Hi, our university group needs a tracked underwater robot for inspecting ship hulls, and I'd like you to design it. It should swim to the hull, hold itself there and crawl over the plating while it films and measures thickness. We need one this year, first for the pool and then for sheltered harbours. Some of the ships are steel, others aluminium or glass fibre. We also study how such robots hold on, so it must report how hard each track presses on the hull.

It has to work at 50 m, sealed to IP68, in water from 5 to 35 °C and a current of 0.3 m/s with 50 m of cable out. It should crawl at 0.25 m/s, cross weld seams and laps of 10 mm, and keep the probe on a bilge of 3.5 m radius. If the power fails it should float up slowly. Keep it within 1.35 m by 1.35 m and 0.8 m high, and under 160 kg, or our van and quay hoist can't take it. It carries 5 kg of instruments in all, including our thickness probe (25 mm across, 185 long) and camera (60 mm across, 120 long). The surface unit exists: 300 V DC, 4.5 kW, with emergency stop and insulation monitor, through a 16 mm umbilical and a separate 11 mm fibre cable.

It's a middle-priced machine: we can't spend like an offshore company, but a flooded robot would cost us the year. Our workshop has lathes, mills, a router, welding, sheet metal and plastic printers. Outside firms nearby do casting, moulding, laser cutting, powder printing, grinding, plating, springs, foam and circuit boards.

---

**What has to hold it on**

The hulls are not all steel, so magnets are out. A suction skirt would have to seal over 10 mm laps, and on a 3.5 m bilge the plating stands 440²/(2 × 3500) = 28 mm proud between the tracks. That leaves thrust.

In 0.3 m/s of current the robot's side, about 0.82 m², drags with 45 N at a drag coefficient of 1.2. Fifty metres of umbilical and fibre add up to 75 N, and spare buoyancy about 18 N. On a slimy hull I assume friction of only 0.2, so I want (45 + 75 + 18)/0.2 = 690 N of pressing force.

Four vertical thrusters give nearly this, blowing away from the hull, and two horizontal ones give surge and yaw. Tilting the four by 45° would add sideways motion, but at 168 N each it leaves 475 N on the hull. I keep them upright and accept that the robot cannot swim sideways.

Each thruster has a 160 mm duct. Round a 54 mm hub, 215 N needs a jet of √(215/(1025 × 0.0178)) = 3.4 m/s. A propeller of 100 mm pitch at 2,400 rpm advances 4 m/s, which leaves fair slip. The geared motor gives 2.2 N m there, or 553 W. An ideal duct would make about 280 N from that power, so 215 N is a reasonable estimate for an open duct.

An open duct lets fingers and rope reach the blades, so each has a grille at both ends. The inlet's is milled in one piece with the struts that carry the duct, the outlet's in one with the duct's outlet, which goes on after the propeller. The slots are 8 mm wide, for which ISO 13857 asks 20 mm to the danger. The blades lie 21 mm behind the inlet's grille and 54 mm behind the outlet's.

The bars are 1.5 mm wide with rounded edges. Each grille takes about 1.83 × (1.5/8)^(4/3) = 0.20 of the jet's dynamic pressure, and I add 0.05 for the spokes. In an open duct the jet carries 369 of the 553 W, so the motor gives 1.5 times the jet's power. The grilles' 0.45 must come through the propeller too, with its losses, so the motor has to give up to 1.5 × 1.45 = 2.18 times. That leaves 215 × (1.5/2.18)^(2/3) = 168 N a thruster, still to be tested. Four give about 670 N.

**A frame that doesn't sink**

A welded aluminium frame is stiffer, but each kilogram of it still weighs 0.62 kg in sea water. Polypropylene floats, so the foam mainly has to carry metal, rubber and acetal. Two 35 mm side plates stand 770 mm apart, with three 20 mm decks between them. M8 screws run into stainless cross dowels, because M8 threads cut in polypropylene would creep.

A foam block of about 27 litres hangs under the middle deck, towards the cable end where the track drives are. I aim for 1.4% spare buoyancy, with the centre of mass some 14 mm below the centre of buoyancy. Rolling onto a ship's side then takes at most 131 × 9.81 × 0.014 = 18 N m, and the thrusters, 262 mm off centre, have nearly ten times that.

**Tracks that weigh their own grip**

Each track is a 100 mm belt, toothed on both sides, round two 42-tooth wheels 952 mm apart. Road wheels would concentrate the load and make it hard to measure, so the lower run slides on an HDPE bed standing 4 mm proud of the wheels. Each bed bears on four 1 kN ring cells with disc springs. Standing in air, a cell carries 131 × 9.81/8 = 161 N, or about 170 N with the taut belt's pull. After 1.5 mm more travel, at about 590 N a cell, the bed meets solid ribs, which take the rest of a hard landing.

At full press a bed carries 335 N. With friction of 0.5 on clean paint and 0.3 between belt and bed, a track can use at most 168 + 100 = 268 N before it slips. At the 93.6 mm pitch radius that is 25 N m. The gearmotor gives 40 N m at 30 rpm, and 50 at peak. Turning by skidding is easy: 0.5 × 670 × 0.52/4 = 44 N m, against tracks 980 mm apart.

Belt tension, not torque, sizes the shaft. The two spans pull with up to 1,560 N. A wheel hung on the gearhead's 14 mm shaft, 119 mm out, would bend it at 690 MPa. So a 20 mm stainless shaft runs in a bearing on each side of the wheel and sees about 88 MPa at its keyway, notch not counted; its fatigue life in sea water has to be worked out. It slides on the gearhead's key, so the gearhead takes no thrust and little of the tension. The wheels are acetal. The driven one has a keyed stainless hub, because 50 N m presses the key with about 40 MPa, too much for plastic.

The plastic frame grows about 2 mm between the axles over 15 °C. Disc springs under the idler's jack screws follow it and keep each span between 550 and 780 N at rest. Even in the cold at peak torque the slack span keeps 550 − 267 = 283 N.

**Keeping 50 m of water out**

The pressure is 0.5 MPa. One welded 6061 tube, 170 mm across with a 6 mm wall, holds the electronics at 7 MPa of hoop stress. One housing means that one leak can end a dive, but separate ones would multiply the seals. Each cap has two O-rings, and a leak-sensing ring lies at each end.

The thruster drivers sit in the thrusters' own tails, so each lead carries only supply, earth and data. Every motor can has two shaft seals in tandem. Tails and covers push in without turning, so no lead is twisted, and paste carries the motors' heat to the water. Separate ball bearings take the propeller's thrust, designed for 260 N.

All fifteen of the housing's connectors are on the front cap. Thruster, track and sensor plugs have 6, 16 and 8 ways, so no 24 V lead fits a 300 V socket. Except for the load cells', the leads from the middle and rear run over the middle deck in clips, clear of the ducts. A woven grip takes the umbilical's pull into that deck, and the load cells' leads have their own junction in each bed.

**Making one**

For one robot I avoid moulds and dies. Plates, beams and ribs are milled from sheet, with window corners of 10 mm radius or more so that a stout cutter can run round them. Cans, caps, ducts, shafts and wheels are turned, then drilled or milled. The twisted propellers are powder-printed in PA12, three of each hand. The electronics tray is cut and bent from 5052 sheet, and the foam is milled. Motors, belts, bearings, seals, cells, connectors and anodes are bought.

Thrusters and drives are built and leak-tested on the bench. The drives, brackets, ribs and horizontal thrusters go onto the side plates, which close round the bottom and middle decks. Float, probe, vertical thrusters and housing follow, then the top deck and last the tracks. For service, a vertical thruster lifts out once two clamp bolts, a plug and its lead's clips are undone. The float stands in the way of the horizontal pair, so those take longer. The tray slides out with the front cap.

**Against the brief**

- Size: met, 1,204 × 1,188 × 692 mm of 1,350 × 1,350 × 800 without the trailing cables, or 707 high with the probe hanging out.
- Mass: 131 kg estimated of 160 allowed, to be weighed. Lifting points for the hoist are still missing.
- Crawling speed: met in still water, 42 × 0.014 × 30/60 = 0.29 m/s against 0.25. Straight into the current, drag rises to as much as 120 × (0.55/0.3)² = 403 N, more than the tracks' 335 N of grip on clean paint. The horizontal pair must push too; how far the supply allows that has to be worked out.
- Holding in current: missed by 3% on paper, with 670 N estimated against 690 N. The four motors must give 553 × (690/670)^1.5 = 578 W each; to be tested with the grilles on. Slime slipperier than 0.21 will beat it.
- Seams and bilge: the probe's shoe has a 20° cone nearly 14 mm high and 40 mm of upward travel. The bilge takes 28 mm, a lap 10 and the bed's give up to 1.5. That leaves half a millimetre, so a lap on the tightest bilge is to be tested. How well the tracks climb a lap is to be tested.
- Contact force: measured on both tracks on even plating; accuracy to be tested. While a wheel stands on a lap, its share of the load bypasses the cells. Weighing the wheels too would take cells at all four axles, so I ask the group: may readings taken on laps be left out?
- Power: met in use before the umbilical's loss, which must be calculated from its cores. Swimming takes 6 × 2.2 A × 300 V plus about 70 W, or 4.0 kW; crawling takes about 3.2 kW. All eight drives at full load would need the whole 4.5 kW, so the horizontal pair must be throttled while crawling.
- Depth and IP68: to be tested under pressure.
- Water at 5 to 35 °C: the belts stay taut by calculation; how warm the motors and electronics get at 35 °C is to be tested.
- Instruments: camera, lamps, probe and depth sensor take 2.1 kg. The camera looks along the hull, so it sees the plating at a slant. The other 2.9 kg can be floated in sea water if the three 1 kg trim weights come off and the robot is trimmed again. In the pool those weights are off already and only 1 kg of lift is left, so further instruments must bring foam that carries their weight in water. All fifteen connectors are taken, though, so a further instrument needs its own battery or a share of a sensor's lead: partly met. The depth sensor's lead must get a branch for it; how much current that can spare has to be worked out.
- Floating up: 1.4% in sea water by estimate, to be trimmed there. Fresh water carries 2.6% less, so in the pool the robot would be about 1.7 kg heavy and sink. There the three trim weights have to come off, which leaves it about 1 kg light, and it must be levelled again. The foam must keep its volume at 0.5 MPa, and the cables' weight in water, not counted here, must be added. Under a flat bottom the umbilical has to pull the robot clear.
- Cost: not costed, and delivery this year isn't shown; both need quotes with lead times. Nothing needs tooling, but six sealed thrusters are the large item.

Four weak spots remain. The grip lasts only while the thrusters have power. The grilles still let cord thinner than 8 mm through to the blades, and weed that clogs them costs grip, so the drivers must stop a jammed propeller. Each propeller's tail turns 32 mm outside its outlet's grille, where rope or hair can wind round it, so it needs a fixed cover. The outlet's bars are acetal, and 25 N on the middle of the longest gives 25 × 63/8/(1.5 × 3.5²/6) = 64 MPa, about its yield. A hard push could break through, so they must become 5 mm deep, which halves the stress, and then be tested.

Open points, not yet in the model that follows:

- Sensor branch and extra foam: they hold up only further instruments.
- Readings on laps: the group's answer holds up the robot's release, because a no would change the mounts of all four axles.
- Stronger vertical motors, tail covers, deeper outlet bars and lifting points: these hold up release too.

design.py (build123d, millimetres) builds the pieces and their assembly, and ends with product, the parts list, where each made piece names the folder of its shop programs. Its other words: bodies: what moves as one, the first standing still; joins: how the copies of a body hold; joints: a tree, each at 0 in the pose drawn; holds_by: the pair that keeps a setting, or hand, or load; stops: copies that meet at the end of a range; couples: gears, screws, belts and cables; rolls: how it runs on the floor; springs: their two ends; cables: drawn only; order: each copy with the way it comes from, and how far; show: about six seconds of the product at work; along: threaded on before the wire is fixed; yearly: how many are made in a year; spec: the ratings, loads, sizes and flows of such a product; drives: what moves each axis; tools: tool points with their payload; balances: it walks, flies, swims or balances. Part 1 of 5:

FILE: design.py
"""Hybrid hull inspection robot: it swims on six ducted thrusters, presses itself to a hull and crawls on two tracks."""

import math

from build123d import *


# ---------------------------------------------------------------- frame
INNER_X = 385  # inner face of each side plate
SIDE_T = 35
OUTER_X = INNER_X + SIDE_T
SIDE_FRONT, SIDE_REAR, SIDE_LOW, SIDE_TOP = -532, 550, 46, 610
SIDE_TOP_R, SIDE_FOOT_R = 80, 40
EDGE_R = 3  # rounding of the plates' free edges
DECK_T = 20
BOTTOM_Z, MIDDLE_Z, TOP_Z = 118, 330, 578  # undersides of the decks
DECK_FRONT, DECK_REAR = -523, 510
BOTTOM_REAR = 434
THRUSTER_X, THRUSTER_Y = 262, 320
POST_HALF, MID_POST_HALF = 38, 32
WINDOW_FRONT, WINDOW_REAR, WINDOW_R = -493, 511, 20
UPPER_WINDOW_Z, LOWER_WINDOW_Z = (MIDDLE_Z + DECK_T, 573), (181, 305)
WASH_D = 198  # openings round and under the ducts
HATCH_W, HATCH_L, HATCH_R = 644, 350, 30
SKYLIGHT_W, SKYLIGHT_Y, SKYLIGHT_R = 234, (215, 472), 35
FLOW_X, FLOW_L, FLOW_R = (150, 295), 270, 30
BAY_X, BAY_FRONT, BAY_BAND, BAY_REAR, BAY_R = 165, -487, 215, 394, 85
KEEL_W, KEEL_FRONT, KEEL_REAR = 184, -430, 370
DRAIN_X, DRAIN_L = (165, 340), 340
TOP_SCREWS_Y = (-430, 0, 430)
MIDDLE_SCREWS_Y = (-500, -160, 160, 485)
BOTTOM_SCREWS_Y = (-505, -193, 193, 414)
DOWEL_D, DOWEL_L, DOWEL_IN, DOWEL_HOLE, DOWEL_DEPTH = 12, 16, 25, 12.2, 18  # M8 cross dowels
EDGE_HOLE_DEPTH, BLOCK_HOLE_DEPTH = 41, 36  # for their screws: in the decks, and in ribs and brackets
INSERTS, INSERT_SPARE = {6: (10, 14), 8: (12, 15)}, 3  # stainless inserts in the plastic: outer thread, length; thread under them
CLEAR = {2.5: 2.9, 3: 3.4, 4: 4.5, 5: 5.5, 6: 6.6, 8: 9, 10: 11}
PITCH = {2.5: 0.45, 3: 0.5, 4: 0.7, 5: 0.8, 6: 1, 8: 1.25, 10: 1.5, 12: 1.75}
FINE = 1.5  # pitch of the cans' threads, the glands and the vent plug
END_PLAY = 0.2  # left in each stack of sleeves and hubs, so that its screws seat on metal
LOCK_WASHER = {5: (5.4, 9, 2.2), 8: (8.7, 13.5, 2)}  # DIN 25201, under the screws that turn both ways
GLAND_M, GLAND_STUD, GLAND_HEX, GLAND_TOP, LEAD_D, SEAL12 = 12, 10, 19, 22, 7, (12.7, 18, 1.5)  # penetrators, moulded on their leads
ANODE, ANODE_SCREW_X, ANODE_TAP = (24, 48, 10), 18, 7.5  # a zinc ring on each aluminium hull
TOOTHED = {3: (3.2, 6, 0.8), 4: (4.3, 8, 1)}  # DIN 6798 A, as tightened
LUGS = {3: (3.2, 6, 0.8, 10, 3.2, 1.6), 4: (4.3, 8, 1, 14, 4.2, 2.6)}  # hole, palm, its thickness, reach from the screw, barrel, its bore
LAND_D, LAND_DEPTH, EARTH_TAP = 10, 0.3, 7.5  # each earth lug lies on a toothed washer on a spot face that is left bare
KEY_PLAY, REAM_STOCK = 0.2, 0.5  # over a key in its blind keyway; a reamer stops so far short of the floor

# ---------------------------------------------------------------- thruster: z along its axis, 0 in the middle of the clamp
CLAMP_Z = 443
SURGE_Z = 234  # axis of the horizontal pair
BRACKET_T, BRACKET_HEAD, BRACKET_FOOT, BRACKET_NECK = 60, 98, 76, (42, 70)
BRACKET_REACH = INNER_X - THRUSTER_X
BRACKET_SCREWS = [(across, along) for across in (-25, 25) for along in (-17, 17)]
CLAMP_GAP, CLAMP_BACK, CLAMP_SCREW_Y, CLAMP_DOWEL_X = 1, 40, 38, 21
CAN_PIN, CAN_PIN_PROUD = (4, 12), 2.5  # in the bracket's seat; it takes the motor's torque
CAN_D, CAN_BORE, CAN_L, CAN_TOP = 55, 42.3, 200, 114  # paste in the bore leads the motor's heat to the water
WAIST_D, WAIST_L = 54, BRACKET_T + 0.4  # the clamp lies in it, so that shoulders take the thrust
CAN_M, CAN_SEAL = 50, 47
SPIGOT_L, THREAD_FROM, RELIEF_W, RELIEF_DEEP = 26, 15.5, 4, 2.4  # threaded spigots, at the shaft's end of all cans
MOUTH_THREAD, MOUTH_RELIEF, MOUTH_LEAD, MOUTH_DEPTH = 11, 3, 16, 30  # their mouths
# The tail is pushed in without turning, so that no lead is twisted. Its land is wider than the O-ring, which so clears the screws' holes
TAIL_SPIGOT, TAIL_LAND_D, TAIL_LAND_L, TAIL_LEAD = 22, 49, 11, 2.5
TAIL_SCREW_IN, TAIL_SCREW_SINK, TAIL_SCREW_TAP = 6, 0.3, 8.5  # four across the can's wall; their bare countersinks bond can and tail
RING_CORD, RING_AT, RING_W, RING_DEPTH = 2, 3, 2.7, 1.6  # O-ring grooves to ISO 3601
NOSE_Z = CAN_TOP - SPIGOT_L
TAIL_Z = CAN_TOP - CAN_L + TAIL_SPIGOT
SPIDER_T, SPIDER_D, STRUT_W, STRUT_TAP = 12, 62, 8, 17
NOSE_NECK = SPIGOT_L + SPIDER_T
NOSE_L, TAIL_L, FLATS, FLAT_H = 48, 32, 50, 7
PROP_BEARING = (12, 24, 6)  # 6901
PROP_SEAL = (12, 22, 7)  # two in tandem, with grease between them
NOSE_BOSS_D, NOSE_TOP, PROP_RECESS = 26.6, NOSE_L + PROP_SEAL[2], 29  # the outer seal's boss runs inside the propeller, out of the grit
PROP_CLIP = (11.5, 1, 3.3, 1.8, 1.7, 3.4, 3.3)  # DIN 471 12 x 1: groove, thickness, lug, back, plier hole, lug width, gap
PROP_BEARING_Z, PROP_PILOT, PROP_END_PLAY = 24, 2, 0.05
PROP_CLIP_Z = PROP_BEARING_Z + 2 * PROP_BEARING[2]
PROP_MOTOR_D, PROP_GEAR_L, PROP_MOTOR_L, PROP_MOTOR_PCD, PROP_MOTOR_TAP = 42, 36, 68, 35, 10
PROP_MOTOR_SHAFT, PROP_MOTOR_KEY = (10, 18), (3, 12, 6.2)  # DIN 6885 key: width, length, top from the axis
NOSE_SINK_D, NOSE_SINK = 8, 5
PROP_HUB_D, PROP_SHAFT_TAP = 20, 12
PROP_LAND_D, PROP_CHROME = 11.91, 0.025  # the seals' land is ground undersize: plated and polished it is 11.96, within their h11, and the bearings slide over it
PROP_Z, PROP_PIN_Z, PROP_PIN, PROP_PIN_MOUTH = 49, 61, (4, 24), 5  # the pin hole's mouths are chamfered for the seals' lips
PROP_D, PROP_PITCH, PROP_BOSS, PROP_TIP, PROP_BARREL, PROP_L, BLADE_Z = 156, 100, 54, 32, 42, 98, 12
PROP_COLLAR_D, PROP_COLLAR_L = 36, 16
BLADE_SECTIONS = ((20, 28, 6), (40, 44, 4.5), (60, 58, 3), (80, 66, 2))  # radius, chord, thickness
PROP_CAP_D, PROP_CAP_T, PROP_SHAFT_END = 28, 6, PROP_Z + PROP_L + 2 * END_PLAY
DUCT_Z, DUCT_SEAM, DUCT_BORE, DUCT_EXIT, DUCT_WAIST, DUCT_INLET = 100, 88, 160, 168, 176, 182
DUCT_LINE_Z, DUCT_LINE_W, DUCT_LINE_D = 68, 1.5, 174
OUTLET_L, OUTLET_LAP, OUTLET_SKIRT, OUTLET_SCREW_Z, OUTLET_M = 29, 14, 170, -7, 2.5
OUTLET_DIMPLE_D, OUTLET_DIMPLE_Z, OUTLET_DIMPLE_DEPTH = 7, 5, 1.5  # over each of its screws
DUCT_SCREW_Z = CAN_TOP + SPIDER_T / 2 - DUCT_Z
DUCT_SINK = 0.5  # screw heads lie this far under the duct's skin
GRILLE_SLOT, GRILLE_BAR, GRILLE_T, GRILLE_EDGE, GRILLE_SPOKES = 8, 1.5, 3.5, 0.6, (6, 3)  # no finger gets 20 deep through such a slot, and the blades lie deeper
OUTLET_HOLE = PROP_COLLAR_D + 5  # the outlet and its grille go on over the propeller's tail
DRIVER_D, DRIVER_L, DRIVER_SCREW_X, TAIL_TAP = 42, 28, 15, 8
TAIL_EARTH, EARTH_POCKET_W, EARTH_POCKET_DEPTH = (4.3, 14.5), 10, 7  # the earth core's own screw lies in a bare pocket of the tail, under the driver
MOTOR_PLUG, MOTOR_PLUG_Y, PLUG_SUNK, PLUG_GRIP, MOTOR_LOOP_R = (12, 12, 10), 3, 3, 0.1, 15  # the loop lets the plug reach 45 beyond the can's mouth

# ---------------------------------------------------------------- track
BELT_PITCH, WHEEL_TEETH, SPAN_TEETH, BELT_W, BELT_LAND = 14, 42, 68, 100, 1.4  # HTD 14M, toothed on both sides
PITCH_R = BELT_PITCH * WHEEL_TEETH / (2 * math.pi)
TREAD_R, BED_PROUD = 101, 4  # the lower beds stand proud of the wheels, so that the load cells carry the whole robot
AXLE_Z = TREAD_R + BED_PROUD
BELT_TOOTH_H, BELT_TOOTH_W = TREAD_R - PITCH_R - BELT_LAND, 9.2
WHEELBASE = BELT_PITCH * SPAN_TEETH
DRIVE_Y = -428
IDLER_Y = DRIVE_Y + WHEELBASE
SLACK, TAKE_UP = 14, 6  # travel of the idler's axle, to fit the belt and to tighten it
IDLER_SLOT_Y = IDLER_Y + (TAKE_UP - SLACK) / 2
TRACK_X = 490
WHEEL_D, WHEEL_W, HUB_W, RECESS_D = 2 * (PITCH_R - BELT_LAND), 120, 70, 136
GAP_R, GAP_DEPTH, GAP_FLARE = 5.2, 6.4, 10  # tooth gaps, cut wide to shed grit
WHEEL_BEARING = (20, 42, 12)  # 6004
WHEEL_SEAL = (20, 35, 7)
WHEEL_CLIP = (19, 1.2, 4, 2.6, 2, 4, 3.6)  # DIN 471 20 x 1.2
PLASTIC_SEAT = WHEEL_BEARING[1] - 0.2  # a bearing's press fit in plastic; a shoulder and a spacer keep it in
SHAFT_D, WHEEL_RELIEF = WHEEL_BEARING[0], 36  # the relief clears a bearing's inner ring
KEY_W, KEY_L, KEY_DEPTH, KEYWAY_TO = 6, 56, 3.5, 12.8  # DIN 6885
HUB_BARREL_D, HUB_FLANGE_D, HUB_FLANGE_T, HUB_PCD, HUB_SCREWS = 34, 78, 8, 64, 6  # the drive wheel's keyed steel hub
BEAM_X, BEAM_T, BEAM_H, BEAM_Y, BEAM_CUT = 560, 30, 114, (-478, 560), (30, 25)
BEAM_SLOT, BEAM_HOLE = (300, 50, 10), 30
RIB_Y, RIB_T, RIB_SCREW_Z = 245, 20, 35
BED_L, BED_W, BED_T, BED_NOSE_R, STRIP_T, STRIP_H = 600, 102, 15, 6, 8, 23
BED_FACE = PITCH_R - BELT_LAND - BELT_TOOTH_H  # from the axles to the face that the belt slides on
STRIP_SCREWS_Y, STRIP_TAP, BED_SINK = (-200, 0, 200), 14, 0.5
BED_PLAY = 0.4  # the ribs' faces and legs guide the lower bed, so that belt drag and side force pass the cells by
SPINE_L, SPINE_T, RAMP_L, RAMP_H = 2 * (RIB_Y - BED_PLAY) - RIB_T, 60, 40, 10  # its stiff back and its ramped ends
CHANNEL_W, CHANNEL_L, CHANNEL_R, BLOCK_END = 40, 450, 11, 264  # a stop block lies under each rib
# Two ring cells lie abreast in each block, on disc springs, and a shoulder screw passes through both: no cell is turned to fit it.
# Each has 170 N as the robot stands, and 590 N when the block meets the rib, which takes all of a hard landing beyond that;
# the springs would be flat 1.3 further on, at 860 N
CELL_D, CELL_BORE, CELL_H, CELL_X, CELL_OUTLET_D, CELL_OUTLET_L = 25, 10.5, 15, 22, 6, 5
CELL_DISC, CELL_DISCS, CELL_FITTED, CELL_FREE, CELL_WASHER = (10.2, 20, 0.8), 6, 7.6, 8.1, (10.5, 24, 2)
BED_RISE, BED_DROP = 1.5, 1.9  # to the ribs, and to the screws' heads; these only keep the bed captive, and the taut belt holds it on its cells
CELL_SHOULDER, CELL_SCREW_HEAD, CELL_THREAD = (10, 30), (16, 7), 13  # ISO 7379
CELL_STACK = CELL_H + CELL_FITTED + CELL_WASHER[2]
WELL_D, WELL_HOLE, WELL_SINK_D = 27, 11.5, 18
WELL_SINK = BED_T + CELL_STACK - CELL_SHOULDER[1] + BED_DROP
WAY_W, WAY_L, WAY_ANGLE = 15, 26, 30  # from each well into the channel, for the cell's lead
BLOCK_T = BED_T + CELL_STACK - BED_RISE
JUNCTION, JUNCTION_SCREW_Y, JUNCTION_TAP = (32, 70, 26), 22, 10.5  # in the channel, with a socket for each cell
JUNCTION_SOCKET_X, JUNCTION_SOCKET_D, JUNCTION_SOCKET_L, CELL_PLUG_L, CELL_LEAD_D = 8, 9, 10, 28, 3
RIB_TOP = BED_FACE - BED_T
RIB_LOW = CELL_STACK - RIB_TOP - BED_PROUD
RIB_LEG, RIB_RELIEF = 20, 11  # the relief keeps the cutter's corner off the block
CELL_PORT, CELL_PORT_D = (-170, 95), 24  # way for the junction's cable and its plug
HEAD_FLANGE_D, HEAD_FLANGE_T, HEAD_BOSS_D, HEAD_L, HEAD_PCD = 100, 12, 64, 100, 88
HEAD_X = INNER_X - HEAD_FLANGE_T - SPIGOT_L
HEAD_POCKET, HEAD_BEARING_Z, HEAD_PILOT = 24, 68, 3
HEAD_CLIP_Z = HEAD_BEARING_Z + WHEEL_BEARING[2]
HEAD_SEAL_Z = HEAD_L - 2 * WHEEL_SEAL[2] - 1
POT_D, POT_M, POT_SEAL, POT_BORE, POT_L = 80, 75, 72, 62.4, 138  # paste in the bore leads the motor's heat to the water
COVER_SPIGOT, COVER_L, COVER_PCD, COVER_TAP = 10, 15, 72, 12  # it is pushed in without turning, once the motor is plugged in
TRACK_PLUG, TRACK_PLUG_X, TRACK_LOOP_R = (18, 26, 10), -3, 24  # the loop lets the cover lie 100 off the can
TRACK_MOTOR_D, TRACK_GEAR_L, TRACK_MOTOR_L, ENCODER_L, TRACK_MOTOR_PCD, TRACK_MOTOR_TAP = 62, 72, 30, 5, 52, 14  # three stages on a flat brushless motor
TRACK_MOTOR_SHAFT, TRACK_MOTOR_KEY = (14, 35), (5, 28, 9)  # key: width, length, top from the axis
DRIVE_HUB_D, DRIVE_HUB_Z, DRIVE_TAP = 32, 29, 16  # the hub slides on the gearhead's key, so that the head's bearing alone takes the thrust
WHEEL_CLIP_Z = TRACK_X - HUB_W / 2 - HEAD_X
DRIVE_SHAFT_END = BEAM_X + WHEEL_BEARING[2] - HEAD_X
SPACER_D, SPACER_L = 26, BEAM_X - TRACK_X - HUB_W / 2 - END_PLAY
COLLAR_L = BEAM_T - WHEEL_BEARING[2]
AXLE_STUD, AXLE_STUD_L, AXLE_TAP, JACK_IN = 12, 25, 12, 9
AXLE_WASHER, AXLE_CAP_D, AXLE_CAP_T = (13, 30, 6), 30, 6  # they bridge the tensioning slots
AXLE_PLAY = 0.5  # washer and cap seat on steel, and leave the axle free to slide in its slots
AXLE_IN, AXLE_OUT = INNER_X - AXLE_PLAY - TRACK_X, BEAM_X + BEAM_T - TRACK_X
# Disc springs under the jack screws follow the plastic frame as it shrinks and grows: each span has 550 N at 5 C and 780 N at 35 C
JACK_DISC, JACK_DISCS, JACK_FITTED, JACK_FREE, JACK_WASHER = (6.2, 18, 0.8), 34, 31.5, 44.2, (6.4, 18, 1.6)
JACKS_X = (INNER_X + SIDE_T / 2, BEAM_X + JACK_IN)

# ---------------------------------------------------------------- electronics housing
HOUSE_Y, HOUSE_Z = 10, 469
TUBE_D, TUBE_WALL, TUBE_L = 170, 6, 600
FLANGE_D, FLANGE_T, FLANGE_L, FLANGE_SPIGOT, FLANGE_BORE, FLANGE_PCD, FLANGE_SCREWS = 214, 12, 40, 6, 152, 194, 8
SEAT_Y = TUBE_L / 2 + FLANGE_L
FLANGE_LEAD = (155.6, 6.7)  # a 15 degree taper lifts the tray's disc from the tube into the bore: mouth, length
CAP_T, CAP_SPIGOT, CAP_RECESS, CAP_PLAY = 14, 24, 110, 0.4  # the play allows for the welded flange
CAP_CORD, CAP_GROOVE_W, CAP_GROOVE_DEPTH, CAP_GROOVES = 3.53, 4.8, 2.8, (-15.3, -8.3)  # ISO 3601
CAP_SINK_D, CAP_SINK = 11, 6.5
BOND_ANGLES, BOND_LOOP = (225, 315), 16  # a lead bonds each cap to its flange, low on the left: earth and anode so reach the whole housing
LEAK_CORD, LEAK_FLOOR, LEAK_W = 3, 143, 3.2  # a ring of sensing cable at each end, along the wall: one is lowest in any attitude
CAP_NECK_D, CAP_NECK_L, CAP_LEAK_Z = 147, 6.5, -22.5  # the front ring's seat
PORT_D, LARGE_PORT_D, PORT_PITCH = 11.11, 12.7, 1.27  # 7/16-20 and 1/2-20 UNF
PORTS = [(65, 18 + 36 * k) for k in range(10)] + [(31, 36 + 72 * k) for k in range(5)]  # radius, angle; 14 mm and more between the sleeves
PORT_CORE, LARGE_PORT_CORE, PORT_TAP = 9.9, 11.5, 20  # the outer ring is drilled on through the spigot
PORT_L, PORT_HEX, PORT_NOSE, PLUG_L = 18, 8, 14, 50
UMBILICAL_D, FIBRE_D, UMBILICAL_PORT, FIBRE_PORT, CAMERA_PORT = 16, 11, 10, 14, 13
SIDE_PORTS = ({"front": 4, "rear": 3, "surge": 11, "track": 5, "cells": 6, "sensor": 12}, {"front": 0, "rear": 1, "surge": 2, "track": 9, "cells": 8, "sensor": 7})
FUSED_PORTS = (4, 3, 11, 2, 1, 0)  # from left to right
TRACK_PORTS = [side["track"] for side in SIDE_PORTS]
LARGE_PORTS = [UMBILICAL_PORT, *TRACK_PORTS]
# Each kind of lead has its own number of ways, so that no 24 V plug fits a 300 V socket.
CONNECTORS = {("Thruster socket", "Thruster plug"): (6, FUSED_PORTS), ("Track socket", "Track plug"): (16, TRACK_PORTS),
              ("Bulkhead socket", "Cable plug"): (8, [CAMERA_PORT] + [side[name] for side in SIDE_PORTS for name in ("cells", "sensor")])}
SADDLE_Y, SADDLE_T, SADDLE_W, SADDLE_H, SADDLE_SCREW_X = 190, 30, 240, 84, 70
LINER_T, STRAP_T, STRAP_W, STRAP_BEND, STRAP_FOOT_X, STRAP_SCREW_X, STRAP_GAP = 1.6, 2, 25, 2, 110, 99, 1
LINER_FREE = 2  # squeezed to LINER_T
CRADLE_R = TUBE_D / 2 + LINER_T
STRAP_DROP = HOUSE_Z - MIDDLE_Z - DECK_T - SADDLE_H - STRAP_GAP
TRAY_T, TRAY_W, TRAY_LIP, TRAY_BEND, TRAY_END = 2, 140, 16, 2, 22
TRAY_FRONT, TRAY_REAR = CAP_SPIGOT - SEAT_Y, 296
TAB_W, TAB_H, TAB_HOLE, CAP_TAP = 14, 14.5, (63.5, 9), 10
DISC_D, DISC_T, DISC_HOLE, DISC_LEAD, DISC_TAP = 151, 18, 100, (147, 4.5), 10  # lead-in on both faces: diameter, length
BOARD_T, BOARD_LIFT, BOARD_EDGE = 1.6, 10, 5
# On the tray: width, length, height, place across and along, side.
UNITS = {"converter": (60, 117, 30, 0, -205, -1), "left driver": (50, 75, 25, -28, 10, -1), "right driver": (50, 75, 25, 28, 10, -1),
         "link": (55, 80, 22, 0, 140, -1), "earth bar": (84, 12, 10, 0, -279, 1), "contactor": (60, 50, 46, 0, -95, 1), "attitude": (44, 44, 22, 0, 250, 1)}
UNIT_EDGE, UNIT_TAP = 6, 7
FAN_S, FAN_T, FAN_PITCH, FAN_BORE, FAN_HUB, FAN_BLADES = 60, 25, 50, 57, 31, 7  # it cools the converter and stirs the housing's air
BOARDS = {"fuse": (100, 130, -205), "io": (124, 100, 10), "computer": (90, 96, 140)}  # width, length, place along; the computer is PC/104
STACK_H, PC104_HOLES = 15.2, [(-40, -42.9), (-36.2, 42.9), (40, -42.9), (37.5, 42.9)]
EARTH_STUD, EARTH_WAYS, EARTH_WAY_Z, RING_TERMINAL, EARTH_RINGS = (22, -299), [8 * k - 28 for k in range(8)], 5, (4.3, 8, 0.8), 3
GROMMET_X, GROMMETS_Y, GROMMET = 42, (-55, 76), (17, 20, 23)  # bore, hole, rim
FUSE_X, FUSE_OUTLET_Y, FUSE_INLET = [15 * k - 37.5 for k in range(6)], -27, (0, 52)
BUS_X, BUS_Y = [13 * k for k in (-3, -2, -1, 1, 2, 3, 0)], -46  # the thrusters' bus plugs on the fuse board, and last the computer's
IO_PLUGS = {"supply": (32, -42), "right track": (14, -42), "contactor": (-2, -42), "left track": (-16, -42), "camera": (-36, -42), "left cells": (-54, -30), "computer": (-24, 42),
            "attitude": (8, 42), "rear leak": (30, 42), "link": (-42, 20), "fan": (-42, 0), "left sensor": (-54, -20), "right cells": (-54, -10), "right sensor": (-54, 0), "front leak": (42, 42)}

# ---------------------------------------------------------------- sensors, float and trim
DEPTH_D, DEPTH_L, DEPTH_FLANGE, DEPTH_BOOT, DEPTH_X, DEPTH_Y = 46, 132, (66, 12), 22, 290, 105
DEPTH_SCALLOP_D, DEPTH_SCALLOP_PCD = 24, 74  # four leave lobes on its flange
SLEEVE_D, SLEEVE_L, SLEEVE_X = 49, 77, 294  # rubber under its ties
DEPTH_TIES_X, TIE_W, TIE_T, TIE_SLOT = (320, 352), 4.8, 1.3, (10, 6)
BAR_TIES_X, BAR_TIE_SPAN, SHORT_TIE_X, TIE_CABLE = (-178, 0, 178), 96, 270, 5
UMBILICAL_TIES_X = (12, 52)
POST_TIES = {"Post tie": (-1, SIDE_FRONT, WINDOW_FRONT, 278), "Wide tie": (1, -THRUSTER_Y - POST_HALF, POST_HALF - THRUSTER_Y, 240)}  # side, the post's edges, height
LINE_PLUG = (210, -305, 360)  # in the right front thruster's lead
TETHER_FROM, TETHER_SLOPE, FIBRE_BESIDE, TETHER_TIE_AT = (-62, -538, 414), 42, 15, 100  # the straight run of the umbilical, down past the middle deck
GRIP_D, GRIP_SPAN, STROP_D, THIMBLE, TETHER_BOLT, TETHER_WASHER = 19, (200, 350), 6, (10.5, 26, 8), (-40, -500), (10.5, 30, 2.5)  # the grip leads the tether's pull into that deck
LANE_X, LANE_STEP, CLIP_WALL, CLIP_LEG = 138, 3.6, 2.3, 1.8  # four cables run side by side along each edge of the housing
CLIPS = {"Bundle clip": (18, 16, LANE_X, -240), "Lead clip": (16, 15, LANE_X, 20)}  # bore, reach to the screw, place; they keep the leads from the surge ducts
WEIGHT_SIZE, WEIGHT_T, WEIGHTS = (80, 66), 22, ((-62, -505), (223, -505), (-300, 414))
WEIGHT_SCREW_X = 20  # two screws keep each from turning
CAMERA_Y, CAMERA_Z, CAMERA_D, CAMERA_L, LAMP_X, LAMP_D, LAMP_L = 412, 183, 60, 120, 85, 40, 80
MOUNT_W, MOUNT_T, MOUNT_SCREWS_X = 260, 30, (-114, -42, 42, 114)
MOUNT_FOOT_X = 66
MOUNT_H = CAMERA_Z - BOTTOM_Z - DECK_T
PROBE_D, PROBE_L, PROBE_HEAD = 25, 185, (32, 0.5, 8.5)  # head: diameter, face, back; the face lies within the shoe
PROBE_OUT, PROBE_IN = 15, 40  # its travel either way from the plane of the treads, where the hull holds it; enough for a bilge of 2.5 m radius
PROBE_CLIP = (23.9, 1.2, 4.4, 3, 2, 4, 4.2)  # DIN 471 25 x 1.2
SHOE_SOLE, SHOE_D, SHOE_SLOPE, SHOE_T, SHOE_SEAT, SHOE_ACCESS = 40, 116, 20, 18, 15, 13  # its cone lifts the probe over welds and laps of 13 mm
HOLDER_D, HOLDER_FLANGE, HOLDER_T, HOLDER_PCD, HOLDER_UP = 35, 76, 10, 60, 42  # it goes in from below
HOLDER_L = BOTTOM_Z - SHOE_SEAT - PROBE_CLIP[1] - PROBE_IN
# A screw stands in the shoe and slides in the holder's flange, so that the shoe cannot spin the probe and wind up its lead
GUIDE_AT, GUIDE_M, GUIDE_L, GUIDE_IN = (-HOLDER_PCD / 2, 0), 6, 130, 12
GUIDE_HOLE, GUIDE_WAY, GUIDE_NUT = 8, 16, (10, 5.2)  # its holes in flange and deck; ISO 4032 nut: flats, height
SPRING_D, SPRING_WIRE, SPRING_FITTED, SPRING_FREE = 42, 2.5, BOTTOM_Z - HOLDER_T - SHOE_SEAT, 135
FLOAT_W, FLOAT_L, FLOAT_T, FLOAT_R, FLOAT_Y = 318, 684, 135, 30, -138  # it floats the robot level, with 1.4% to spare in sea water
FLOAT_HOLE, FLOAT_PITCH, FLOAT_ACCESS = 10, (240, 440), 16  # its screws go in through the bottom deck
FLOAT_FRONT, FLOAT_BEVEL = FLOAT_Y - FLOAT_L / 2, 95  # its bow reaches forward over the drives, close under the deck
FLOAT_CHANNEL = (90, 40, 75)  # for the probe and its cable: length, width, depth
PROBE_WAY, PROBE_WAY_D = (-FLOAT_CHANNEL[0], 0), 24  # that cable and its plug go up through float and deck, away from the surge duct


# ================================================================ helpers
def ring_of(pcd, count, first=0):
    return [(pcd / 2 * math.cos(a), pcd / 2 * math.sin(a)) for a in (math.radians(first + 360 * k / count) for k in range(count))]


def corners(x, y):
    return [(i * x, j * y) for i in (-1, 1) for j in (-1, 1)]


def chamfered(outside, inside):
    """The outside and the inside of a turned section, each (diameter, z[, chamfer]) from the low end up, with the chamfers drawn out."""
    loop = [Vector(p[0] / 2, p[1]) for p in outside + inside[::-1]]
    drawn = []
    for k, p in enumerate(outside + inside[::-1]):
        legs = [(loop[(k + step) % len(loop)] - loop[k]).normalized() * p[2] for step in (-1, 1)] if len(p) > 2 else [Vector()]
        drawn.append([(round(2 * (loop[k] + leg).X, 4), round((loop[k] + leg).Y, 4)) for leg in legs])
    return sum(drawn[:len(outside)], []), sum(drawn[len(outside):], [])[::-1]


def turned(outside, inside=None, mode=Mode.ADD):
    """Revolves such a section about z."""
    outside, inside = chamfered(outside, inside or [(0, outside[0][1]), (0, outside[-1][1])])
    with BuildSketch(Plane.XZ) as section:
        Polygon(*[(d / 2, z) for d, z in outside + inside[::-1]], align=None)
    revolve(section.sketch, axis=Axis.Z, mode=mode)


def groove(d0, d1, z, width):
    turned([(max(d0, d1), z), (max(d0, d1), z + width)], [(min(d0, d1), z), (min(d0, d1), z + width)], Mode.SUBTRACT)


def bore(at, along, d, depth, point=False):
    """A hole from a point on a face; with point, it ends in the drill's cone."""
    with Locations(Plane(at, z_dir=along)):
        Cylinder(d / 2, depth, align=(Align.CENTER, Align.CENTER, Align.MIN), mode=Mode.SUBTRACT)
        if point:
            with Locations((0, 0, depth)):
                Cone(d / 2, 0, 0.3 * d, align=(Align.CENTER, Align.CENTER, Align.MIN), mode=Mode.SUBTRACT)


def drilled_depth(m, depth, pitch=None):
    return depth + 2 * (pitch or PITCH[m])


def tapped(at, along, m, depth):
    """A blind thread, with the tap drill's hole beyond it."""
    bore(at, along, m, depth)
    bore(at, along, m - PITCH[m], drilled_depth(m, depth), point=True)


def insert_thread(m):
    """Size and depth of the thread that takes an insert for that screw."""
    return INSERTS[m][0], INSERTS[m][1] + INSERT_SPARE


def countersunk(at, along, across):
    with Locations(Plane(at, z_dir=along)):
        Cone(across / 2, 0, across / 2, align=(Align.CENTER, Align.CENTER, Align.MIN), mode=Mode.SUBTRACT)


def sunk(at, along, m, under=0):
    """The seat of an ISO 10642 screw."""
    countersunk(at, along, 2.24 * m + 2 * under)


def blind_keyway(z, key, depth):
    """Milled into a hub's face, for the key of a gearhead."""
    wide, _, top = key
    with BuildSketch(Plane.XY.offset(z)) as slot:
        with Locations(((top + KEY_PLAY) / 2, 0)):
            SlotCenterToCenter(top + KEY_PLAY, wide)
    extrude(slot.sketch, depth, mode=Mode.SUBTRACT)


def window(xs, ys, r, mode=Mode.SUBTRACT):
    with Locations((sum(xs) / 2, sum(ys) / 2)):
        RectangleRounded(abs(xs[1] - xs[0]), abs(ys[1] - ys[0]), r, mode=mode)


def rounded(points):
    """A polygon of (x, y, corner radius)."""
    with BuildSketch() as outline:
        Polygon(*[p[:2] for p in points], align=None)
        for x, y, r in points:
            if r:
                fillet(outline.vertices().sort_by_distance((x, y, 0))[0], r)
    return outline.sketch


def hexagon(across, z, height, mode=Mode.ADD):
    with BuildSketch(Plane.XY.offset(z)) as section:
        RegularPolygon(across / 2, 6, major_radius=False)
    extrude(section.sketch, height, mode=mode)


def rod(d, z0, z1, mode=Mode.ADD):
    with Locations((0, 0, (z0 + z1) / 2)):
        Cylinder(d / 2, abs(z1 - z0), mode=mode)


UP, DOWN = (0, 0, 1), (0, 0, -1)
SIDES = (-1, 1)
ANODE_SCREWS = [(s * ANODE_SCREW_X, 0) for s in SIDES]


def earth_land(at, along, depth):
    """A bare spot face round an M4 thread."""
    bore(at, along, LAND_D, LAND_DEPTH)
    tapped(at, along, 4, depth)


def keyed_plug(size, x, y, z, mode=Mode.ADD):
    """A plug's body, or the socket that takes it; one cut corner is the key."""
    with BuildSketch(Plane.XY.offset(z)) as outline:
        with Locations((x, y)):
            Rectangle(*size[:2])
        chamfer(outline.vertices().sort_by_distance((x - size[0], y + size[1], 0))[0], 3)
    extrude(outline.sketch, size[2], mode=mode)


def anode_threads(z):
    for x, y in ANODE_SCREWS:
        tapped((x, y, z), DOWN, 4, ANODE_TAP)


# ================================================================ frame
def side_holes():
    """Screw holes of a side plate: y, z, diameter."""
    m8 = [(y, z + DECK_T / 2) for z, ys in ((TOP_Z, TOP_SCREWS_Y), (MIDDLE_Z, MIDDLE_SCREWS_Y), (BOTTOM_Z, BOTTOM_SCREWS_Y)) for y in ys]
    m8 += [(s * THRUSTER_Y + across, CLAMP_Z + along) for s in SIDES for across, along in BRACKET_SCREWS]
    m8 += [(along, SURGE_Z + across) for across, along in BRACKET_SCREWS]
    m8 += [(y, AXLE_Z + z) for y, z in corners(RIB_Y, RIB_SCREW_Z)]
    return [(*p, CLEAR[8]) for p in m8] + [(DRIVE_Y + y, AXLE_Z + z, CLEAR[6]) for y, z in ring_of(HEAD_PCD, 4, 45)]


def make_side_plate():
    """x along the robot, y up, z through the plate."""
    post_in, post_out = THRUSTER_Y - POST_HALF, THRUSTER_Y + POST_HALF
    low, high = UPPER_WINDOW_Z
    outline = rounded([(SIDE_FRONT, SIDE_LOW, SIDE_FOOT_R), (SIDE_REAR, SIDE_LOW, SIDE_FOOT_R), (SIDE_REAR, SIDE_TOP, SIDE_TOP_R), (SIDE_FRONT, SIDE_TOP, SIDE_TOP_R)])
    nose = rounded([(WINDOW_FRONT, low, WINDOW_R), (-post_out, low, WINDOW_R), (-post_out, high, WINDOW_R), (WINDOW_FRONT, high, SIDE_TOP_R - SIDE_T)])
    with BuildPart() as plate:
        with BuildSketch():
            add(outline)
            add(nose, mode=Mode.SUBTRACT)
            for span in ((-post_in, post_in), (post_out, WINDOW_REAR)):
                window(span, UPPER_WINDOW_Z, WINDOW_R)
            for span in ((WINDOW_FRONT, -post_out), (-post_in, -MID_POST_HALF), (MID_POST_HALF, post_in), (post_out, WINDOW_REAR)):
                window(span, LOWER_WINDOW_Z, WINDOW_R)
        extrude(amount=SIDE_T / 2, both=True)
        fillet(plate.faces().filter_by(Axis.Z).edges(), EDGE_R)
        with BuildSketch():
            with Locations((DRIVE_Y, AXLE_Z)):
                Circle(HEAD_BOSS_D / 2 + 0.1)
            with Locations(CELL_PORT):
                Circle(CELL_PORT_D / 2)
            with Locations((IDLER_SLOT_Y, AXLE_Z)):
                SlotCenterToCenter(SLACK + TAKE_UP, SHAFT_D + 0.2)
            for y, z, d in side_holes():
                with Locations((y, z)):
                    Circle(d / 2)
        extrude(amount=SIDE_T, both=True, mode=Mode.SUBTRACT)
        bore((SIDE_REAR, AXLE_Z, 0), (-1, 0, 0), CLEAR[6], SIDE_REAR - IDLER_Y)
    return plate.part


def free_edges(deck):
    """The upper edges of a deck that don't lie against a side plate."""
    return [e for e in deck.faces().sort_by(Axis.Z)[-1].edges() if abs(e.center().X) < INNER_X - 0.01]


def dowel_places(ys):
    return [(s * (INNER_X - DOWEL_IN), y) for s in SIDES for y in ys]


def edge_fixings(ys):
    """Cross dowel pockets from below, and the screws' holes from the edge."""
    for x, y in dowel_places(ys):
        side = math.copysign(1, x)
        bore((x, y, 0), UP, DOWEL_HOLE, DOWEL_DEPTH)
        bore((side * INNER_X, y, DECK_T / 2), (-side, 0, 0), CLEAR[8], EDGE_HOLE_DEPTH, point=True)


def deck_blank(rear):
    with Locations((0, (DECK_FRONT + rear) / 2)):
        Rectangle(2 * INNER_X, rear - DECK_FRONT)


def make_top_deck():
    with BuildPart() as deck:
        with BuildSketch():
            deck_blank(DECK_REAR)
            with Locations(*corners(THRUSTER_X, THRUSTER_Y)):
                Circle(WASH_D / 2, mode=Mode.SUBTRACT)
            RectangleRounded(HATCH_W, HATCH_L, HATCH_R, mode=Mode.SUBTRACT)
            for s in SIDES:
                window((-SKYLIGHT_W / 2, SKYLIGHT_W / 2), [s * y for y in SKYLIGHT_Y], SKYLIGHT_R)
        extrude(amount=DECK_T)
        fillet(free_edges(deck), EDGE_R)
        edge_fixings(TOP_SCREWS_Y)
    return deck.part


SADDLE_SCREWS = corners(SADDLE_SCREW_X, SADDLE_Y)
FLOAT_SCREWS = [(x, FLOAT_Y + y) for x, y in corners(FLOAT_PITCH[0] / 2, FLOAT_PITCH[1] / 2)]
CLIP_SCREWS = [(s * (x - reach), y) for _, reach, x, y in CLIPS.values() for s in SIDES]
TIE_SLOTS = [(x, DEPTH_Y + s * (SLEEVE_D + TIE_SLOT[1]) / 2) for x in DEPTH_TIES_X for s in SIDES]


def make_middle_deck():
    with BuildPart() as deck:
        with BuildSketch():
            deck_blank(DECK_REAR)
            with Locations(*corners(THRUSTER_X, THRUSTER_Y)):
                Circle(WASH_D / 2, mode=Mode.SUBTRACT)
            for s in SIDES:
                window([s * x for x in FLOW_X], (-FLOW_L / 2, FLOW_L / 2), FLOW_R)
        extrude(amount=DECK_T)
        fillet(free_edges(deck), EDGE_R)
        with BuildSketch():
            with Locations(*TIE_SLOTS):
                SlotOverall(TIE_SLOT[0] + TIE_SLOT[1], TIE_SLOT[1])
        extrude(amount=DECK_T, mode=Mode.SUBTRACT)
        for x, y in SADDLE_SCREWS:
            bore((x, y, 0), UP, CLEAR[8], DECK_T)
            sunk((x, y, 0), UP, 8)
        for x, y in FLOAT_SCREWS:
            bore((x, y, 0), UP, INSERTS[8][0], DECK_T)
        bore((*TETHER_BOLT, 0), UP, CLEAR[10], DECK_T)
        bore((*PROBE_WAY, 0), UP, PROBE_WAY_D, DECK_T)
        for x, y in CLIP_SCREWS:
            bore((x, y, 0), UP, 5, DECK_T)
        edge_fixings(MIDDLE_SCREWS_Y)
    return deck.part


HOLDER_SCREWS = ring_of(HOLDER_PCD, 3)
WEIGHT_SCREWS = [(x + s * WEIGHT_SCREW_X, y) for x, y in WEIGHTS for s in SIDES]


def make_bottom_deck():
    beyond = INNER_X + 2 * BAY_R
    with BuildPart() as deck:
        with BuildSketch():
            deck_blank(BOTTOM_REAR)
            for s in SIDES:
                window((s * BAY_X, s * beyond), (BAY_FRONT, -BAY_BAND), BAY_R)
                window((s * BAY_X, s * beyond), (BAY_BAND, BAY_REAR), BAY_R)
                window([s * x for x in DRAIN_X], (-DRAIN_L / 2, DRAIN_L / 2), FLOW_R)
            for span in ((KEEL_FRONT, -BAY_BAND), (BAY_BAND, KEEL_REAR)):
                window((-KEEL_W / 2, KEEL_W / 2), span, WINDOW_R)
        extrude(amount=DECK_T)
        fillet(free_edges(deck), EDGE_R)
        bore((0, 0, 0), UP, HOLDER_D + 0.2, DECK_T)
        for x, y in HOLDER_SCREWS + WEIGHT_SCREWS:
            bore((x, y, 0), UP, INSERTS[6][0], DECK_T)
        for x, y in FLOAT_SCREWS:
            bore((x, y, 0), UP, FLOAT_ACCESS, DECK_T)
        bore((*GUIDE_AT, 0), UP, GUIDE_WAY, DECK_T)
        for s in SIDES:
            bore((s * MOUNT_FOOT_X, CAMERA_Y, 0), UP, CLEAR[6], DECK_T)
        edge_fixings(BOTTOM_SCREWS_Y)
    return deck.part


# ================================================================ thruster
# A bracket's cross dowels: x, y, z, and half the bracket's width there.
BRACKET_DOWELS = sorted([(BRACKET_REACH - DOWEL_IN, y, z, BRACKET_FOOT / 2) for y, z in BRACKET_SCREWS] + [(CLAMP_DOWEL_X, s * CLAMP_SCREW_Y, 0, BRACKET_HEAD / 2) for s in SIDES], key=lambda p: p[1])
BRACKET_POCKETS = [((x, math.copysign(half, y), z), (0, -y, 0), DOWEL_HOLE, half - abs(y) + DOWEL_L / 2) for x, y, z, half in BRACKET_DOWELS]
BRACKET_HOLES = (BRACKET_POCKETS + [((BRACKET_REACH, y, z), (-1, 0, 0), CLEAR[8], BLOCK_HOLE_DEPTH) for y, z in BRACKET_SCREWS]
                 + [((CLAMP_GAP, s * CLAMP_SCREW_Y, 0), (1, 0, 0), CLEAR[8], BLOCK_HOLE_DEPTH) for s in SIDES] + [((WAIST_D / 2 - CAN_PIN_PROUD, 0, 0), (1, 0, 0), CAN_PIN[0] - 0.1, CAN_PIN[1])])


def make_thruster_bracket():
    half = [(CLAMP_GAP, BRACKET_HEAD / 2, 0), (BRACKET_NECK[0], BRACKET_HEAD / 2, 20), (BRACKET_NECK[1], BRACKET_FOOT / 2, 20), (BRACKET_REACH, BRACKET_FOOT / 2, 0)]
    outline = rounded([(x, -y, r) for x, y, r in half] + half[::-1])
    with BuildPart() as bracket:
        with BuildSketch():
            add(outline)
            Circle(WAIST_D / 2, mode=Mode.SUBTRACT)
        extrude(amount=BRACKET_T / 2, both=True)
        for hole in BRACKET_HOLES:
            bore(*hole, point=True)
    return bracket.part


def make_thruster_clamp():
    half = BRACKET_HEAD / 2
    outline = rounded([(-CLAMP_BACK, -half, EDGE_R), (-CLAMP_GAP, -half, 0), (-CLAMP_GAP, half, 0), (-CLAMP_BACK, half, EDGE_R)])
    with BuildPart() as clamp:
        with BuildSketch():
            add(outline)
            Circle(WAIST_D / 2, mode=Mode.SUBTRACT)
        extrude(amount=BRACKET_T / 2, both=True)
        for s in SIDES:
            bore((-CLAMP_BACK, s * CLAMP_SCREW_Y, 0), (1, 0, 0), CLEAR[8], CLAMP_BACK)
    return clamp.part


def mouth(thread, seal, inner):
    """A can's mouth, (diameter, depth): thread, lead-in for the O-ring, sealing bore."""
    return [(thread, 0), (thread, MOUTH_THREAD + MOUTH_RELIEF), (seal + 1.4, MOUTH_THREAD + MOUTH_RELIEF), (seal, MOUTH_LEAD), (seal, MOUTH_DEPTH), (inner, MOUTH_DEPTH)]


def spigot(thread, seal):
    """The spigot that goes into such a mouth, up to the crest of its thread."""
    return [(seal - 0.1, 0, 0.8), (seal - 0.1, THREAD_FROM), (thread, THREAD_FROM, 1)]


def ring_groove(seal):
    return (seal - 2 * RING_DEPTH, seal, RING_AT, RING_W)


def thread_relief(thread, shoulder):
    return (thread - RELIEF_DEEP, thread, shoulder - RELIEF_W, RELIEF_W)


def mouth_relief(thread, z):
    return (thread + 0.4, thread - 2, z, MOUTH_RELIEF)


TAIL_MOUTH = [(TAIL_LAND_D, 0, 0.4), (TAIL_LAND_D, TAIL_LAND_L + 0.5), (CAN_SEAL, TAIL_LAND_L + 0.5 + TAIL_LEAD), (CAN_SEAL, TAIL_SPIGOT + 2), (CAN_BORE, TAIL_SPIGOT + 2, 1)]
CAN_SECTION = ([(CAN_D, 0, 0.5), (CAN_D, CAN_L, 0.5)], TAIL_MOUTH + [(d, CAN_L - z) for d, z in mouth(CAN_M, CAN_SEAL, CAN_BORE)[::-1]])
CAN_RELIEF = mouth_relief(CAN_M, CAN_L - MOUTH_THREAD - MOUTH_RELIEF)
TAIL_SCREW_WAYS = ring_of(2, 4, 45)
CAN_WAIST = (WAIST_D, CAN_D, CAN_L - CAN_TOP - WAIST_L / 2, WAIST_L)
CAN_PIN_HOLE = ((WAIST_D / 2, 0, CAN_L - CAN_TOP), (-1, 0, 0), CAN_PIN[0] + 0.5, CAN_PIN_PROUD + 0.1)


def make_thruster_can():
    with BuildPart() as can:
        turned(*CAN_SECTION)
        for cut in (CAN_RELIEF, CAN_WAIST):
            groove(*cut)
        bore(*CAN_PIN_HOLE, point=True)
        for x, y in TAIL_SCREW_WAYS:
            at = (x * CAN_D / 2, y * CAN_D / 2, TAIL_SCREW_IN)
            bore(at, (-x, -y, 0), CLEAR[3], CAN_D - TAIL_LAND_D)
            sunk(at, (-x, -y, 0), 3, TAIL_SCREW_SINK)
    return can.part


NOSE_SEAL_Z, NOSE_THROAT = NOSE_L - PROP_SEAL[2] - 0.5, 16
NOSE_SECTION = (spigot(CAN_M, CAN_SEAL) + [(CAN_M, NOSE_NECK), (CAN_D, NOSE_NECK, 0.5), (CAN_D, NOSE_L, 1.5), (NOSE_BOSS_D, NOSE_L), (NOSE_BOSS_D, NOSE_TOP, 0.5)],
                [(PROP_BEARING[1], 0, 0.5), (PROP_BEARING[1], PROP_CLIP_Z), (20, PROP_CLIP_Z), (20, PROP_CLIP_Z + 2.5), (NOSE_THROAT, PROP_CLIP_Z + 2.5),
                 (NOSE_THROAT, NOSE_SEAL_Z), (PROP_SEAL[1], NOSE_SEAL_Z), (PROP_SEAL[1], NOSE_TOP, 0.5)])
NOSE_GROOVES = [ring_groove(CAN_SEAL), thread_relief(CAN_M, NOSE_NECK)]
NOSE_SCREWS = ring_of(PROP_MOTOR_PCD, 4, 45)


def spanner_flats(top):
    with Locations(*[(0, s * (FLATS + 10) / 2, top) for s in SIDES]):
        Box(CAN_D, 10, 2 * FLAT_H, mode=Mode.SUBTRACT)


def make_thruster_nose():
    with BuildPart() as nose:
        turned(*NOSE_SECTION)
        for cut in NOSE_GROOVES:
            groove(*cut)
        for x, y in NOSE_SCREWS:
            bore((x, y, 0), UP, CLEAR[4], NOSE_L)
            bore((x, y, NOSE_L), DOWN, NOSE_SINK_D, NOSE_SINK)
        spanner_flats(NOSE_L)
    return nose.part


TAIL_THREAD = 12
TAIL_PLUG_D = TAIL_LAND_D - 0.1
TAIL_SECTION = ([(CAN_SEAL - 0.1, 0, 0.8), (CAN_SEAL - 0.1, TAIL_SPIGOT - TAIL_LAND_L), (TAIL_PLUG_D, TAIL_SPIGOT - TAIL_LAND_L + 1), (TAIL_PLUG_D, TAIL_SPIGOT), (CAN_D, TAIL_SPIGOT, 0.5), (CAN_D, TAIL_L, 1.5)],
                [(GLAND_M - FINE, 0), (GLAND_M - FINE, TAIL_L - TAIL_THREAD), (GLAND_M, TAIL_L - TAIL_THREAD), (GLAND_M, TAIL_L)])
TAIL_SCREW_HOLES = [((x * TAIL_PLUG_D / 2, y * TAIL_PLUG_D / 2, TAIL_SPIGOT - TAIL_SCREW_IN), (-x, -y, 0), 3, TAIL_SCREW_TAP) for x, y in TAIL_SCREW_WAYS]

def make_thruster_tail():
    with BuildPart() as tail:
        turned(*TAIL_SECTION)
        groove(*ring_groove(CAN_SEAL))
        spanner_flats(TAIL_L)
        anode_threads(TAIL_L)
        for s in SIDES:
            tapped((s * DRIVER_SCREW_X, 0, 0), UP, 3, TAIL_TAP)
        for hole in TAIL_SCREW_HOLES:
            tapped(*hole)
        with BuildSketch():
            with Locations((TAIL_EARTH[0], TAIL_EARTH[1] / 2)):
                SlotCenterToCenter(TAIL_EARTH[1], EARTH_POCKET_W, rotation=90)
        extrude(amount=EARTH_POCKET_DEPTH, mode=Mode.SUBTRACT)
        tapped((*TAIL_EARTH, EARTH_POCKET_DEPTH), UP, 3, EARTH_TAP)
    return tail.part


def bush(outer, inner, length):
    return ([(outer, 0, 0.3), (outer, length, 0.3)], [(inner, 0), (inner, length)])


PROP_SLEEVE_SECTION = bush(PROP_BEARING[1] - 0.1, PROP_HUB_D + 1, PROP_BEARING_Z - PROP_PILOT - PROP_END_PLAY)


def make_thruster_sleeve():
    with BuildPart() as sleeve:
        turned(*PROP_SLEEVE_SECTION)
    return sleeve.part


PROP_HUB_Z, PROP_SOCKET, PROP_KEYWAY_L = 4, 15.5, 14  # the hub slides on the gearhead's key, so that the bearings alone take the thrust
PROP_LAND_Z = PROP_CLIP_Z + PROP_CLIP[1] + 2
PROP_SHAFT_OUTSIDE = [(PROP_HUB_D, PROP_HUB_Z, 0.5), (PROP_HUB_D, PROP_BEARING_Z - 1), (15.5, PROP_BEARING_Z - 1), (15.5, PROP_BEARING_Z), (PROP_BEARING[0], PROP_BEARING_Z),
                      (PROP_BEARING[0], PROP_LAND_Z - 0.5), (PROP_LAND_D, PROP_LAND_Z), (PROP_LAND_D, PROP_SHAFT_END - 2.5), (10.2, PROP_SHAFT_END)]
PROP_SHAFT_GROOVE = (PROP_CLIP[0], PROP_BEARING[0], PROP_CLIP_Z, PROP_CLIP[1] + 0.1)


def make_propeller_shaft():
    with BuildPart() as shaft:
        turned(PROP_SHAFT_OUTSIDE)
        groove(*PROP_SHAFT_GROOVE)
        bore((0, 0, PROP_HUB_Z), UP, PROP_MOTOR_SHAFT[0], PROP_SOCKET, point=True)
        blind_keyway(PROP_HUB_Z, PROP_MOTOR_KEY, PROP_KEYWAY_L)
        bore((-PROP_HUB_D, 0, PROP_PIN_Z), (1, 0, 0), PROP_PIN[0], 2 * PROP_HUB_D)
        for s in SIDES:
            countersunk((s * PROP_BEARING[0] / 2, 0, PROP_PIN_Z), (-s, 0, 0), PROP_PIN_MOUTH)
        tapped((0, 0, PROP_SHAFT_END), DOWN, 5, PROP_SHAFT_TAP)
    return shaft.part


STRUT_R = DUCT_BORE / 2 - 0.1
GRILLE_STEP = GRILLE_SLOT + GRILLE_BAR
# Middle radius and width of each ring of slots; the inlet's outermost ring is open to the duct's wall
INLET_SLOTS = [(DUCT_BORE / 2 - GRILLE_SLOT + 6, 12)] + [(DUCT_BORE / 2 - GRILLE_SLOT / 2 - k * GRILLE_STEP, GRILLE_SLOT) for k in range(1, 5)]
OUTLET_SLOTS = [(DUCT_BORE / 2 - 1 - GRILLE_SLOT / 2 - k * GRILLE_STEP, GRILLE_SLOT) for k in range(6)]


def arc_slots(rings, spokes, wide):
    """Rings of slots, round-ended for the cutter, between so many spokes of that width."""
    def at(r, angle, ahead=0):
        return (r * math.cos(angle) - ahead * math.sin(angle), r * math.sin(angle) + ahead * math.cos(angle))

    step = 2 * math.pi / spokes
    with BuildSketch() as slots:
        for r, across in rings:
            low, high, turn = r - across / 2, r + across / 2, math.asin((wide + across) / (2 * r))
            for k in range(spokes):
                a, b = k * step + turn, (k + 1) * step - turn
                make_face([Edge.make_three_point_arc(*points) for points in (
                    (at(low, a), at(low, (a + b) / 2), at(low, b)), (at(low, b), at(r, b, across / 2), at(high, b)),
                    (at(high, b), at(high, (a + b) / 2), at(high, a)), (at(high, a), at(r, a, -across / 2), at(low, a)))])
    return slots.sketch


def slot_edges(grille, z, inside, outside):
    """The edges of its slots on the face at z, between two radii."""
    return [e for e in grille.edges() if abs(e.center().Z - z) < 0.01 and inside < math.hypot(e.center().X, e.center().Y) < outside]


def make_strut_spider():
    """The inlet's grille lies on the side away from the blades."""
    slots = arc_slots(INLET_SLOTS, 4, STRUT_W + 2)
    with BuildPart() as spider:
        with BuildSketch():
            Circle(STRUT_R)
            Circle(CAN_M / 2 + 0.1, mode=Mode.SUBTRACT)
            add(slots, mode=Mode.SUBTRACT)
        extrude(amount=GRILLE_T)
        fillet(slot_edges(spider, 0, SPIDER_D / 2, DUCT_BORE / 2 - GRILLE_SLOT - GRILLE_BAR / 2), GRILLE_EDGE)
        with BuildSketch() as outline:
            Circle(SPIDER_D / 2)
            Rectangle(DUCT_BORE, STRUT_W)
            Rectangle(STRUT_W, DUCT_BORE)
            fillet([v for v in outline.vertices() if abs(Vector(v).length - SPIDER_D / 2) < 0.01], 6)
            Circle(STRUT_R, mode=Mode.INTERSECT)
            Circle(CAN_M / 2 + 0.1, mode=Mode.SUBTRACT)
        extrude(amount=SPIDER_T)
        for x, y in ring_of(2, 4):
            tapped((x * STRUT_R, y * STRUT_R, SPIDER_T / 2), (-x, -y, 0), 4, STRUT_TAP)
    return spider.part


DUCT_SECTION = ([(DUCT_INLET - 3, 0), (DUCT_INLET, 2), (DUCT_INLET, 36), (DUCT_WAIST, DUCT_LINE_Z - 2), (DUCT_WAIST, DUCT_SEAM, 0.6)],
                [(DUCT_BORE + 14, 0), (DUCT_BORE + 8, 2), (DUCT_BORE + 3, 6), (DUCT_BORE, 13), (DUCT_BORE, DUCT_SEAM - OUTLET_LAP), (OUTLET_SKIRT + 0.2, DUCT_SEAM - OUTLET_LAP), (OUTLET_SKIRT + 0.2, DUCT_SEAM, 0.4)])
DUCT_LINE = (DUCT_LINE_D, DUCT_WAIST, DUCT_LINE_Z, DUCT_LINE_W)
OUTLET_SECTION = ([(OUTLET_SKIRT, 0.2 - OUTLET_LAP, 0.6), (OUTLET_SKIRT, 0), (DUCT_WAIST - 1, 0, 0.6), (DUCT_EXIT, OUTLET_L, 0.8)],
                  [(DUCT_BORE, 0.2 - OUTLET_LAP), (DUCT_BORE, OUTLET_L - GRILLE_T), (OUTLET_HOLE, OUTLET_L - GRILLE_T), (OUTLET_HOLE, OUTLET_L, 0.8)])


OUTLET_DIMPLES = [((x, y, OUTLET_DIMPLE_Z), (-x, -y, 0), OUTLET_DIMPLE_D, OUTLET_DIMPLE_DEPTH) for x, y in ring_of(DUCT_WAIST - 1, 4, 45)]


def make_duct():
    with BuildPart() as duct:
        turned(*DUCT_SECTION)
        groove(*DUCT_LINE)
        for x, y in ring_of(2, 4):
            at = (x * DUCT_INLET / 2, y * DUCT_INLET / 2, DUCT_SCREW_Z)
            bore(at, (-x, -y, 0), CLEAR[4], DUCT_INLET - DUCT_BORE)
            sunk(at, (-x, -y, 0), 4, DUCT_SINK)
        for x, y in ring_of(DUCT_WAIST, 4, 45):
            bore((x, y, DUCT_SEAM + OUTLET_SCREW_Z), (-x, -y, 0), CLEAR[OUTLET_M], DUCT_WAIST - OUTLET_SKIRT)
    return duct.part


def make_duct_outlet():
    """Its end is the outlet's grille."""
    slots = arc_slots(OUTLET_SLOTS, *GRILLE_SPOKES)
    with BuildPart() as outlet:
        turned(*OUTLET_SECTION)
        extrude(slots, OUTLET_L + 1, both=True, mode=Mode.SUBTRACT)
        fillet(slot_edges(outlet, OUTLET_L - GRILLE_T, OUTLET_HOLE / 2 + 1, DUCT_BORE / 2 - 0.5), GRILLE_EDGE)
        for x, y in ring_of(OUTLET_SKIRT, 4, 45):
            bore((x, y, OUTLET_SCREW_Z), (-x, -y, 0), OUTLET_M, OUTLET_SKIRT - DUCT_BORE)
        for hole in OUTLET_DIMPLES:
            bore(*hole, point=True)
    return outlet.part


def make_propeller(hand=1):
    with BuildPart() as blade:
        for radius, chord, thick in BLADE_SECTIONS:
            with BuildSketch(Plane.YZ.offset(radius)):
                with Locations((0, BLADE_Z)):
                    SlotOverall(chord, thick, rotation=hand * math.degrees(math.atan2(PROP_PITCH, 2 * math.pi * radius)))
        loft()
        rod(PROP_D, -PROP_L, PROP_L, Mode.INTERSECT)
    with BuildPart() as propeller:
        turned([(PROP_BOSS, 0), (PROP_BOSS, PROP_BARREL), (PROP_TIP, PROP_L - PROP_COLLAR_L), (PROP_COLLAR_D, PROP_L - PROP_COLLAR_L, 1.5), (PROP_COLLAR_D, PROP_L, 3)],
               [(PROP_RECESS, 0), (PROP_RECESS, PROP_SEAL[2]), (PROP_BEARING[0] + 0.3, PROP_SEAL[2], 0.6), (PROP_BEARING[0] + 0.3, PROP_L)])
        with PolarLocations(0, 4, 45):
            add(blade.part)
        Box(PROP_PIN[1] + 2, PROP_PIN[0] + 0.3, 2 * (PROP_PIN_Z - PROP_Z) + PROP_PIN[0], mode=Mode.SUBTRACT)
    return propeller.part


def make_left_propeller():
    return make_propeller(-1)


PROP_CAP_SECTION = ([(PROP_CAP_D, 0, 0.3), (PROP_CAP_D, PROP_CAP_T, 2)], [(CLEAR[5], 0), (CLEAR[5], PROP_CAP_T)])
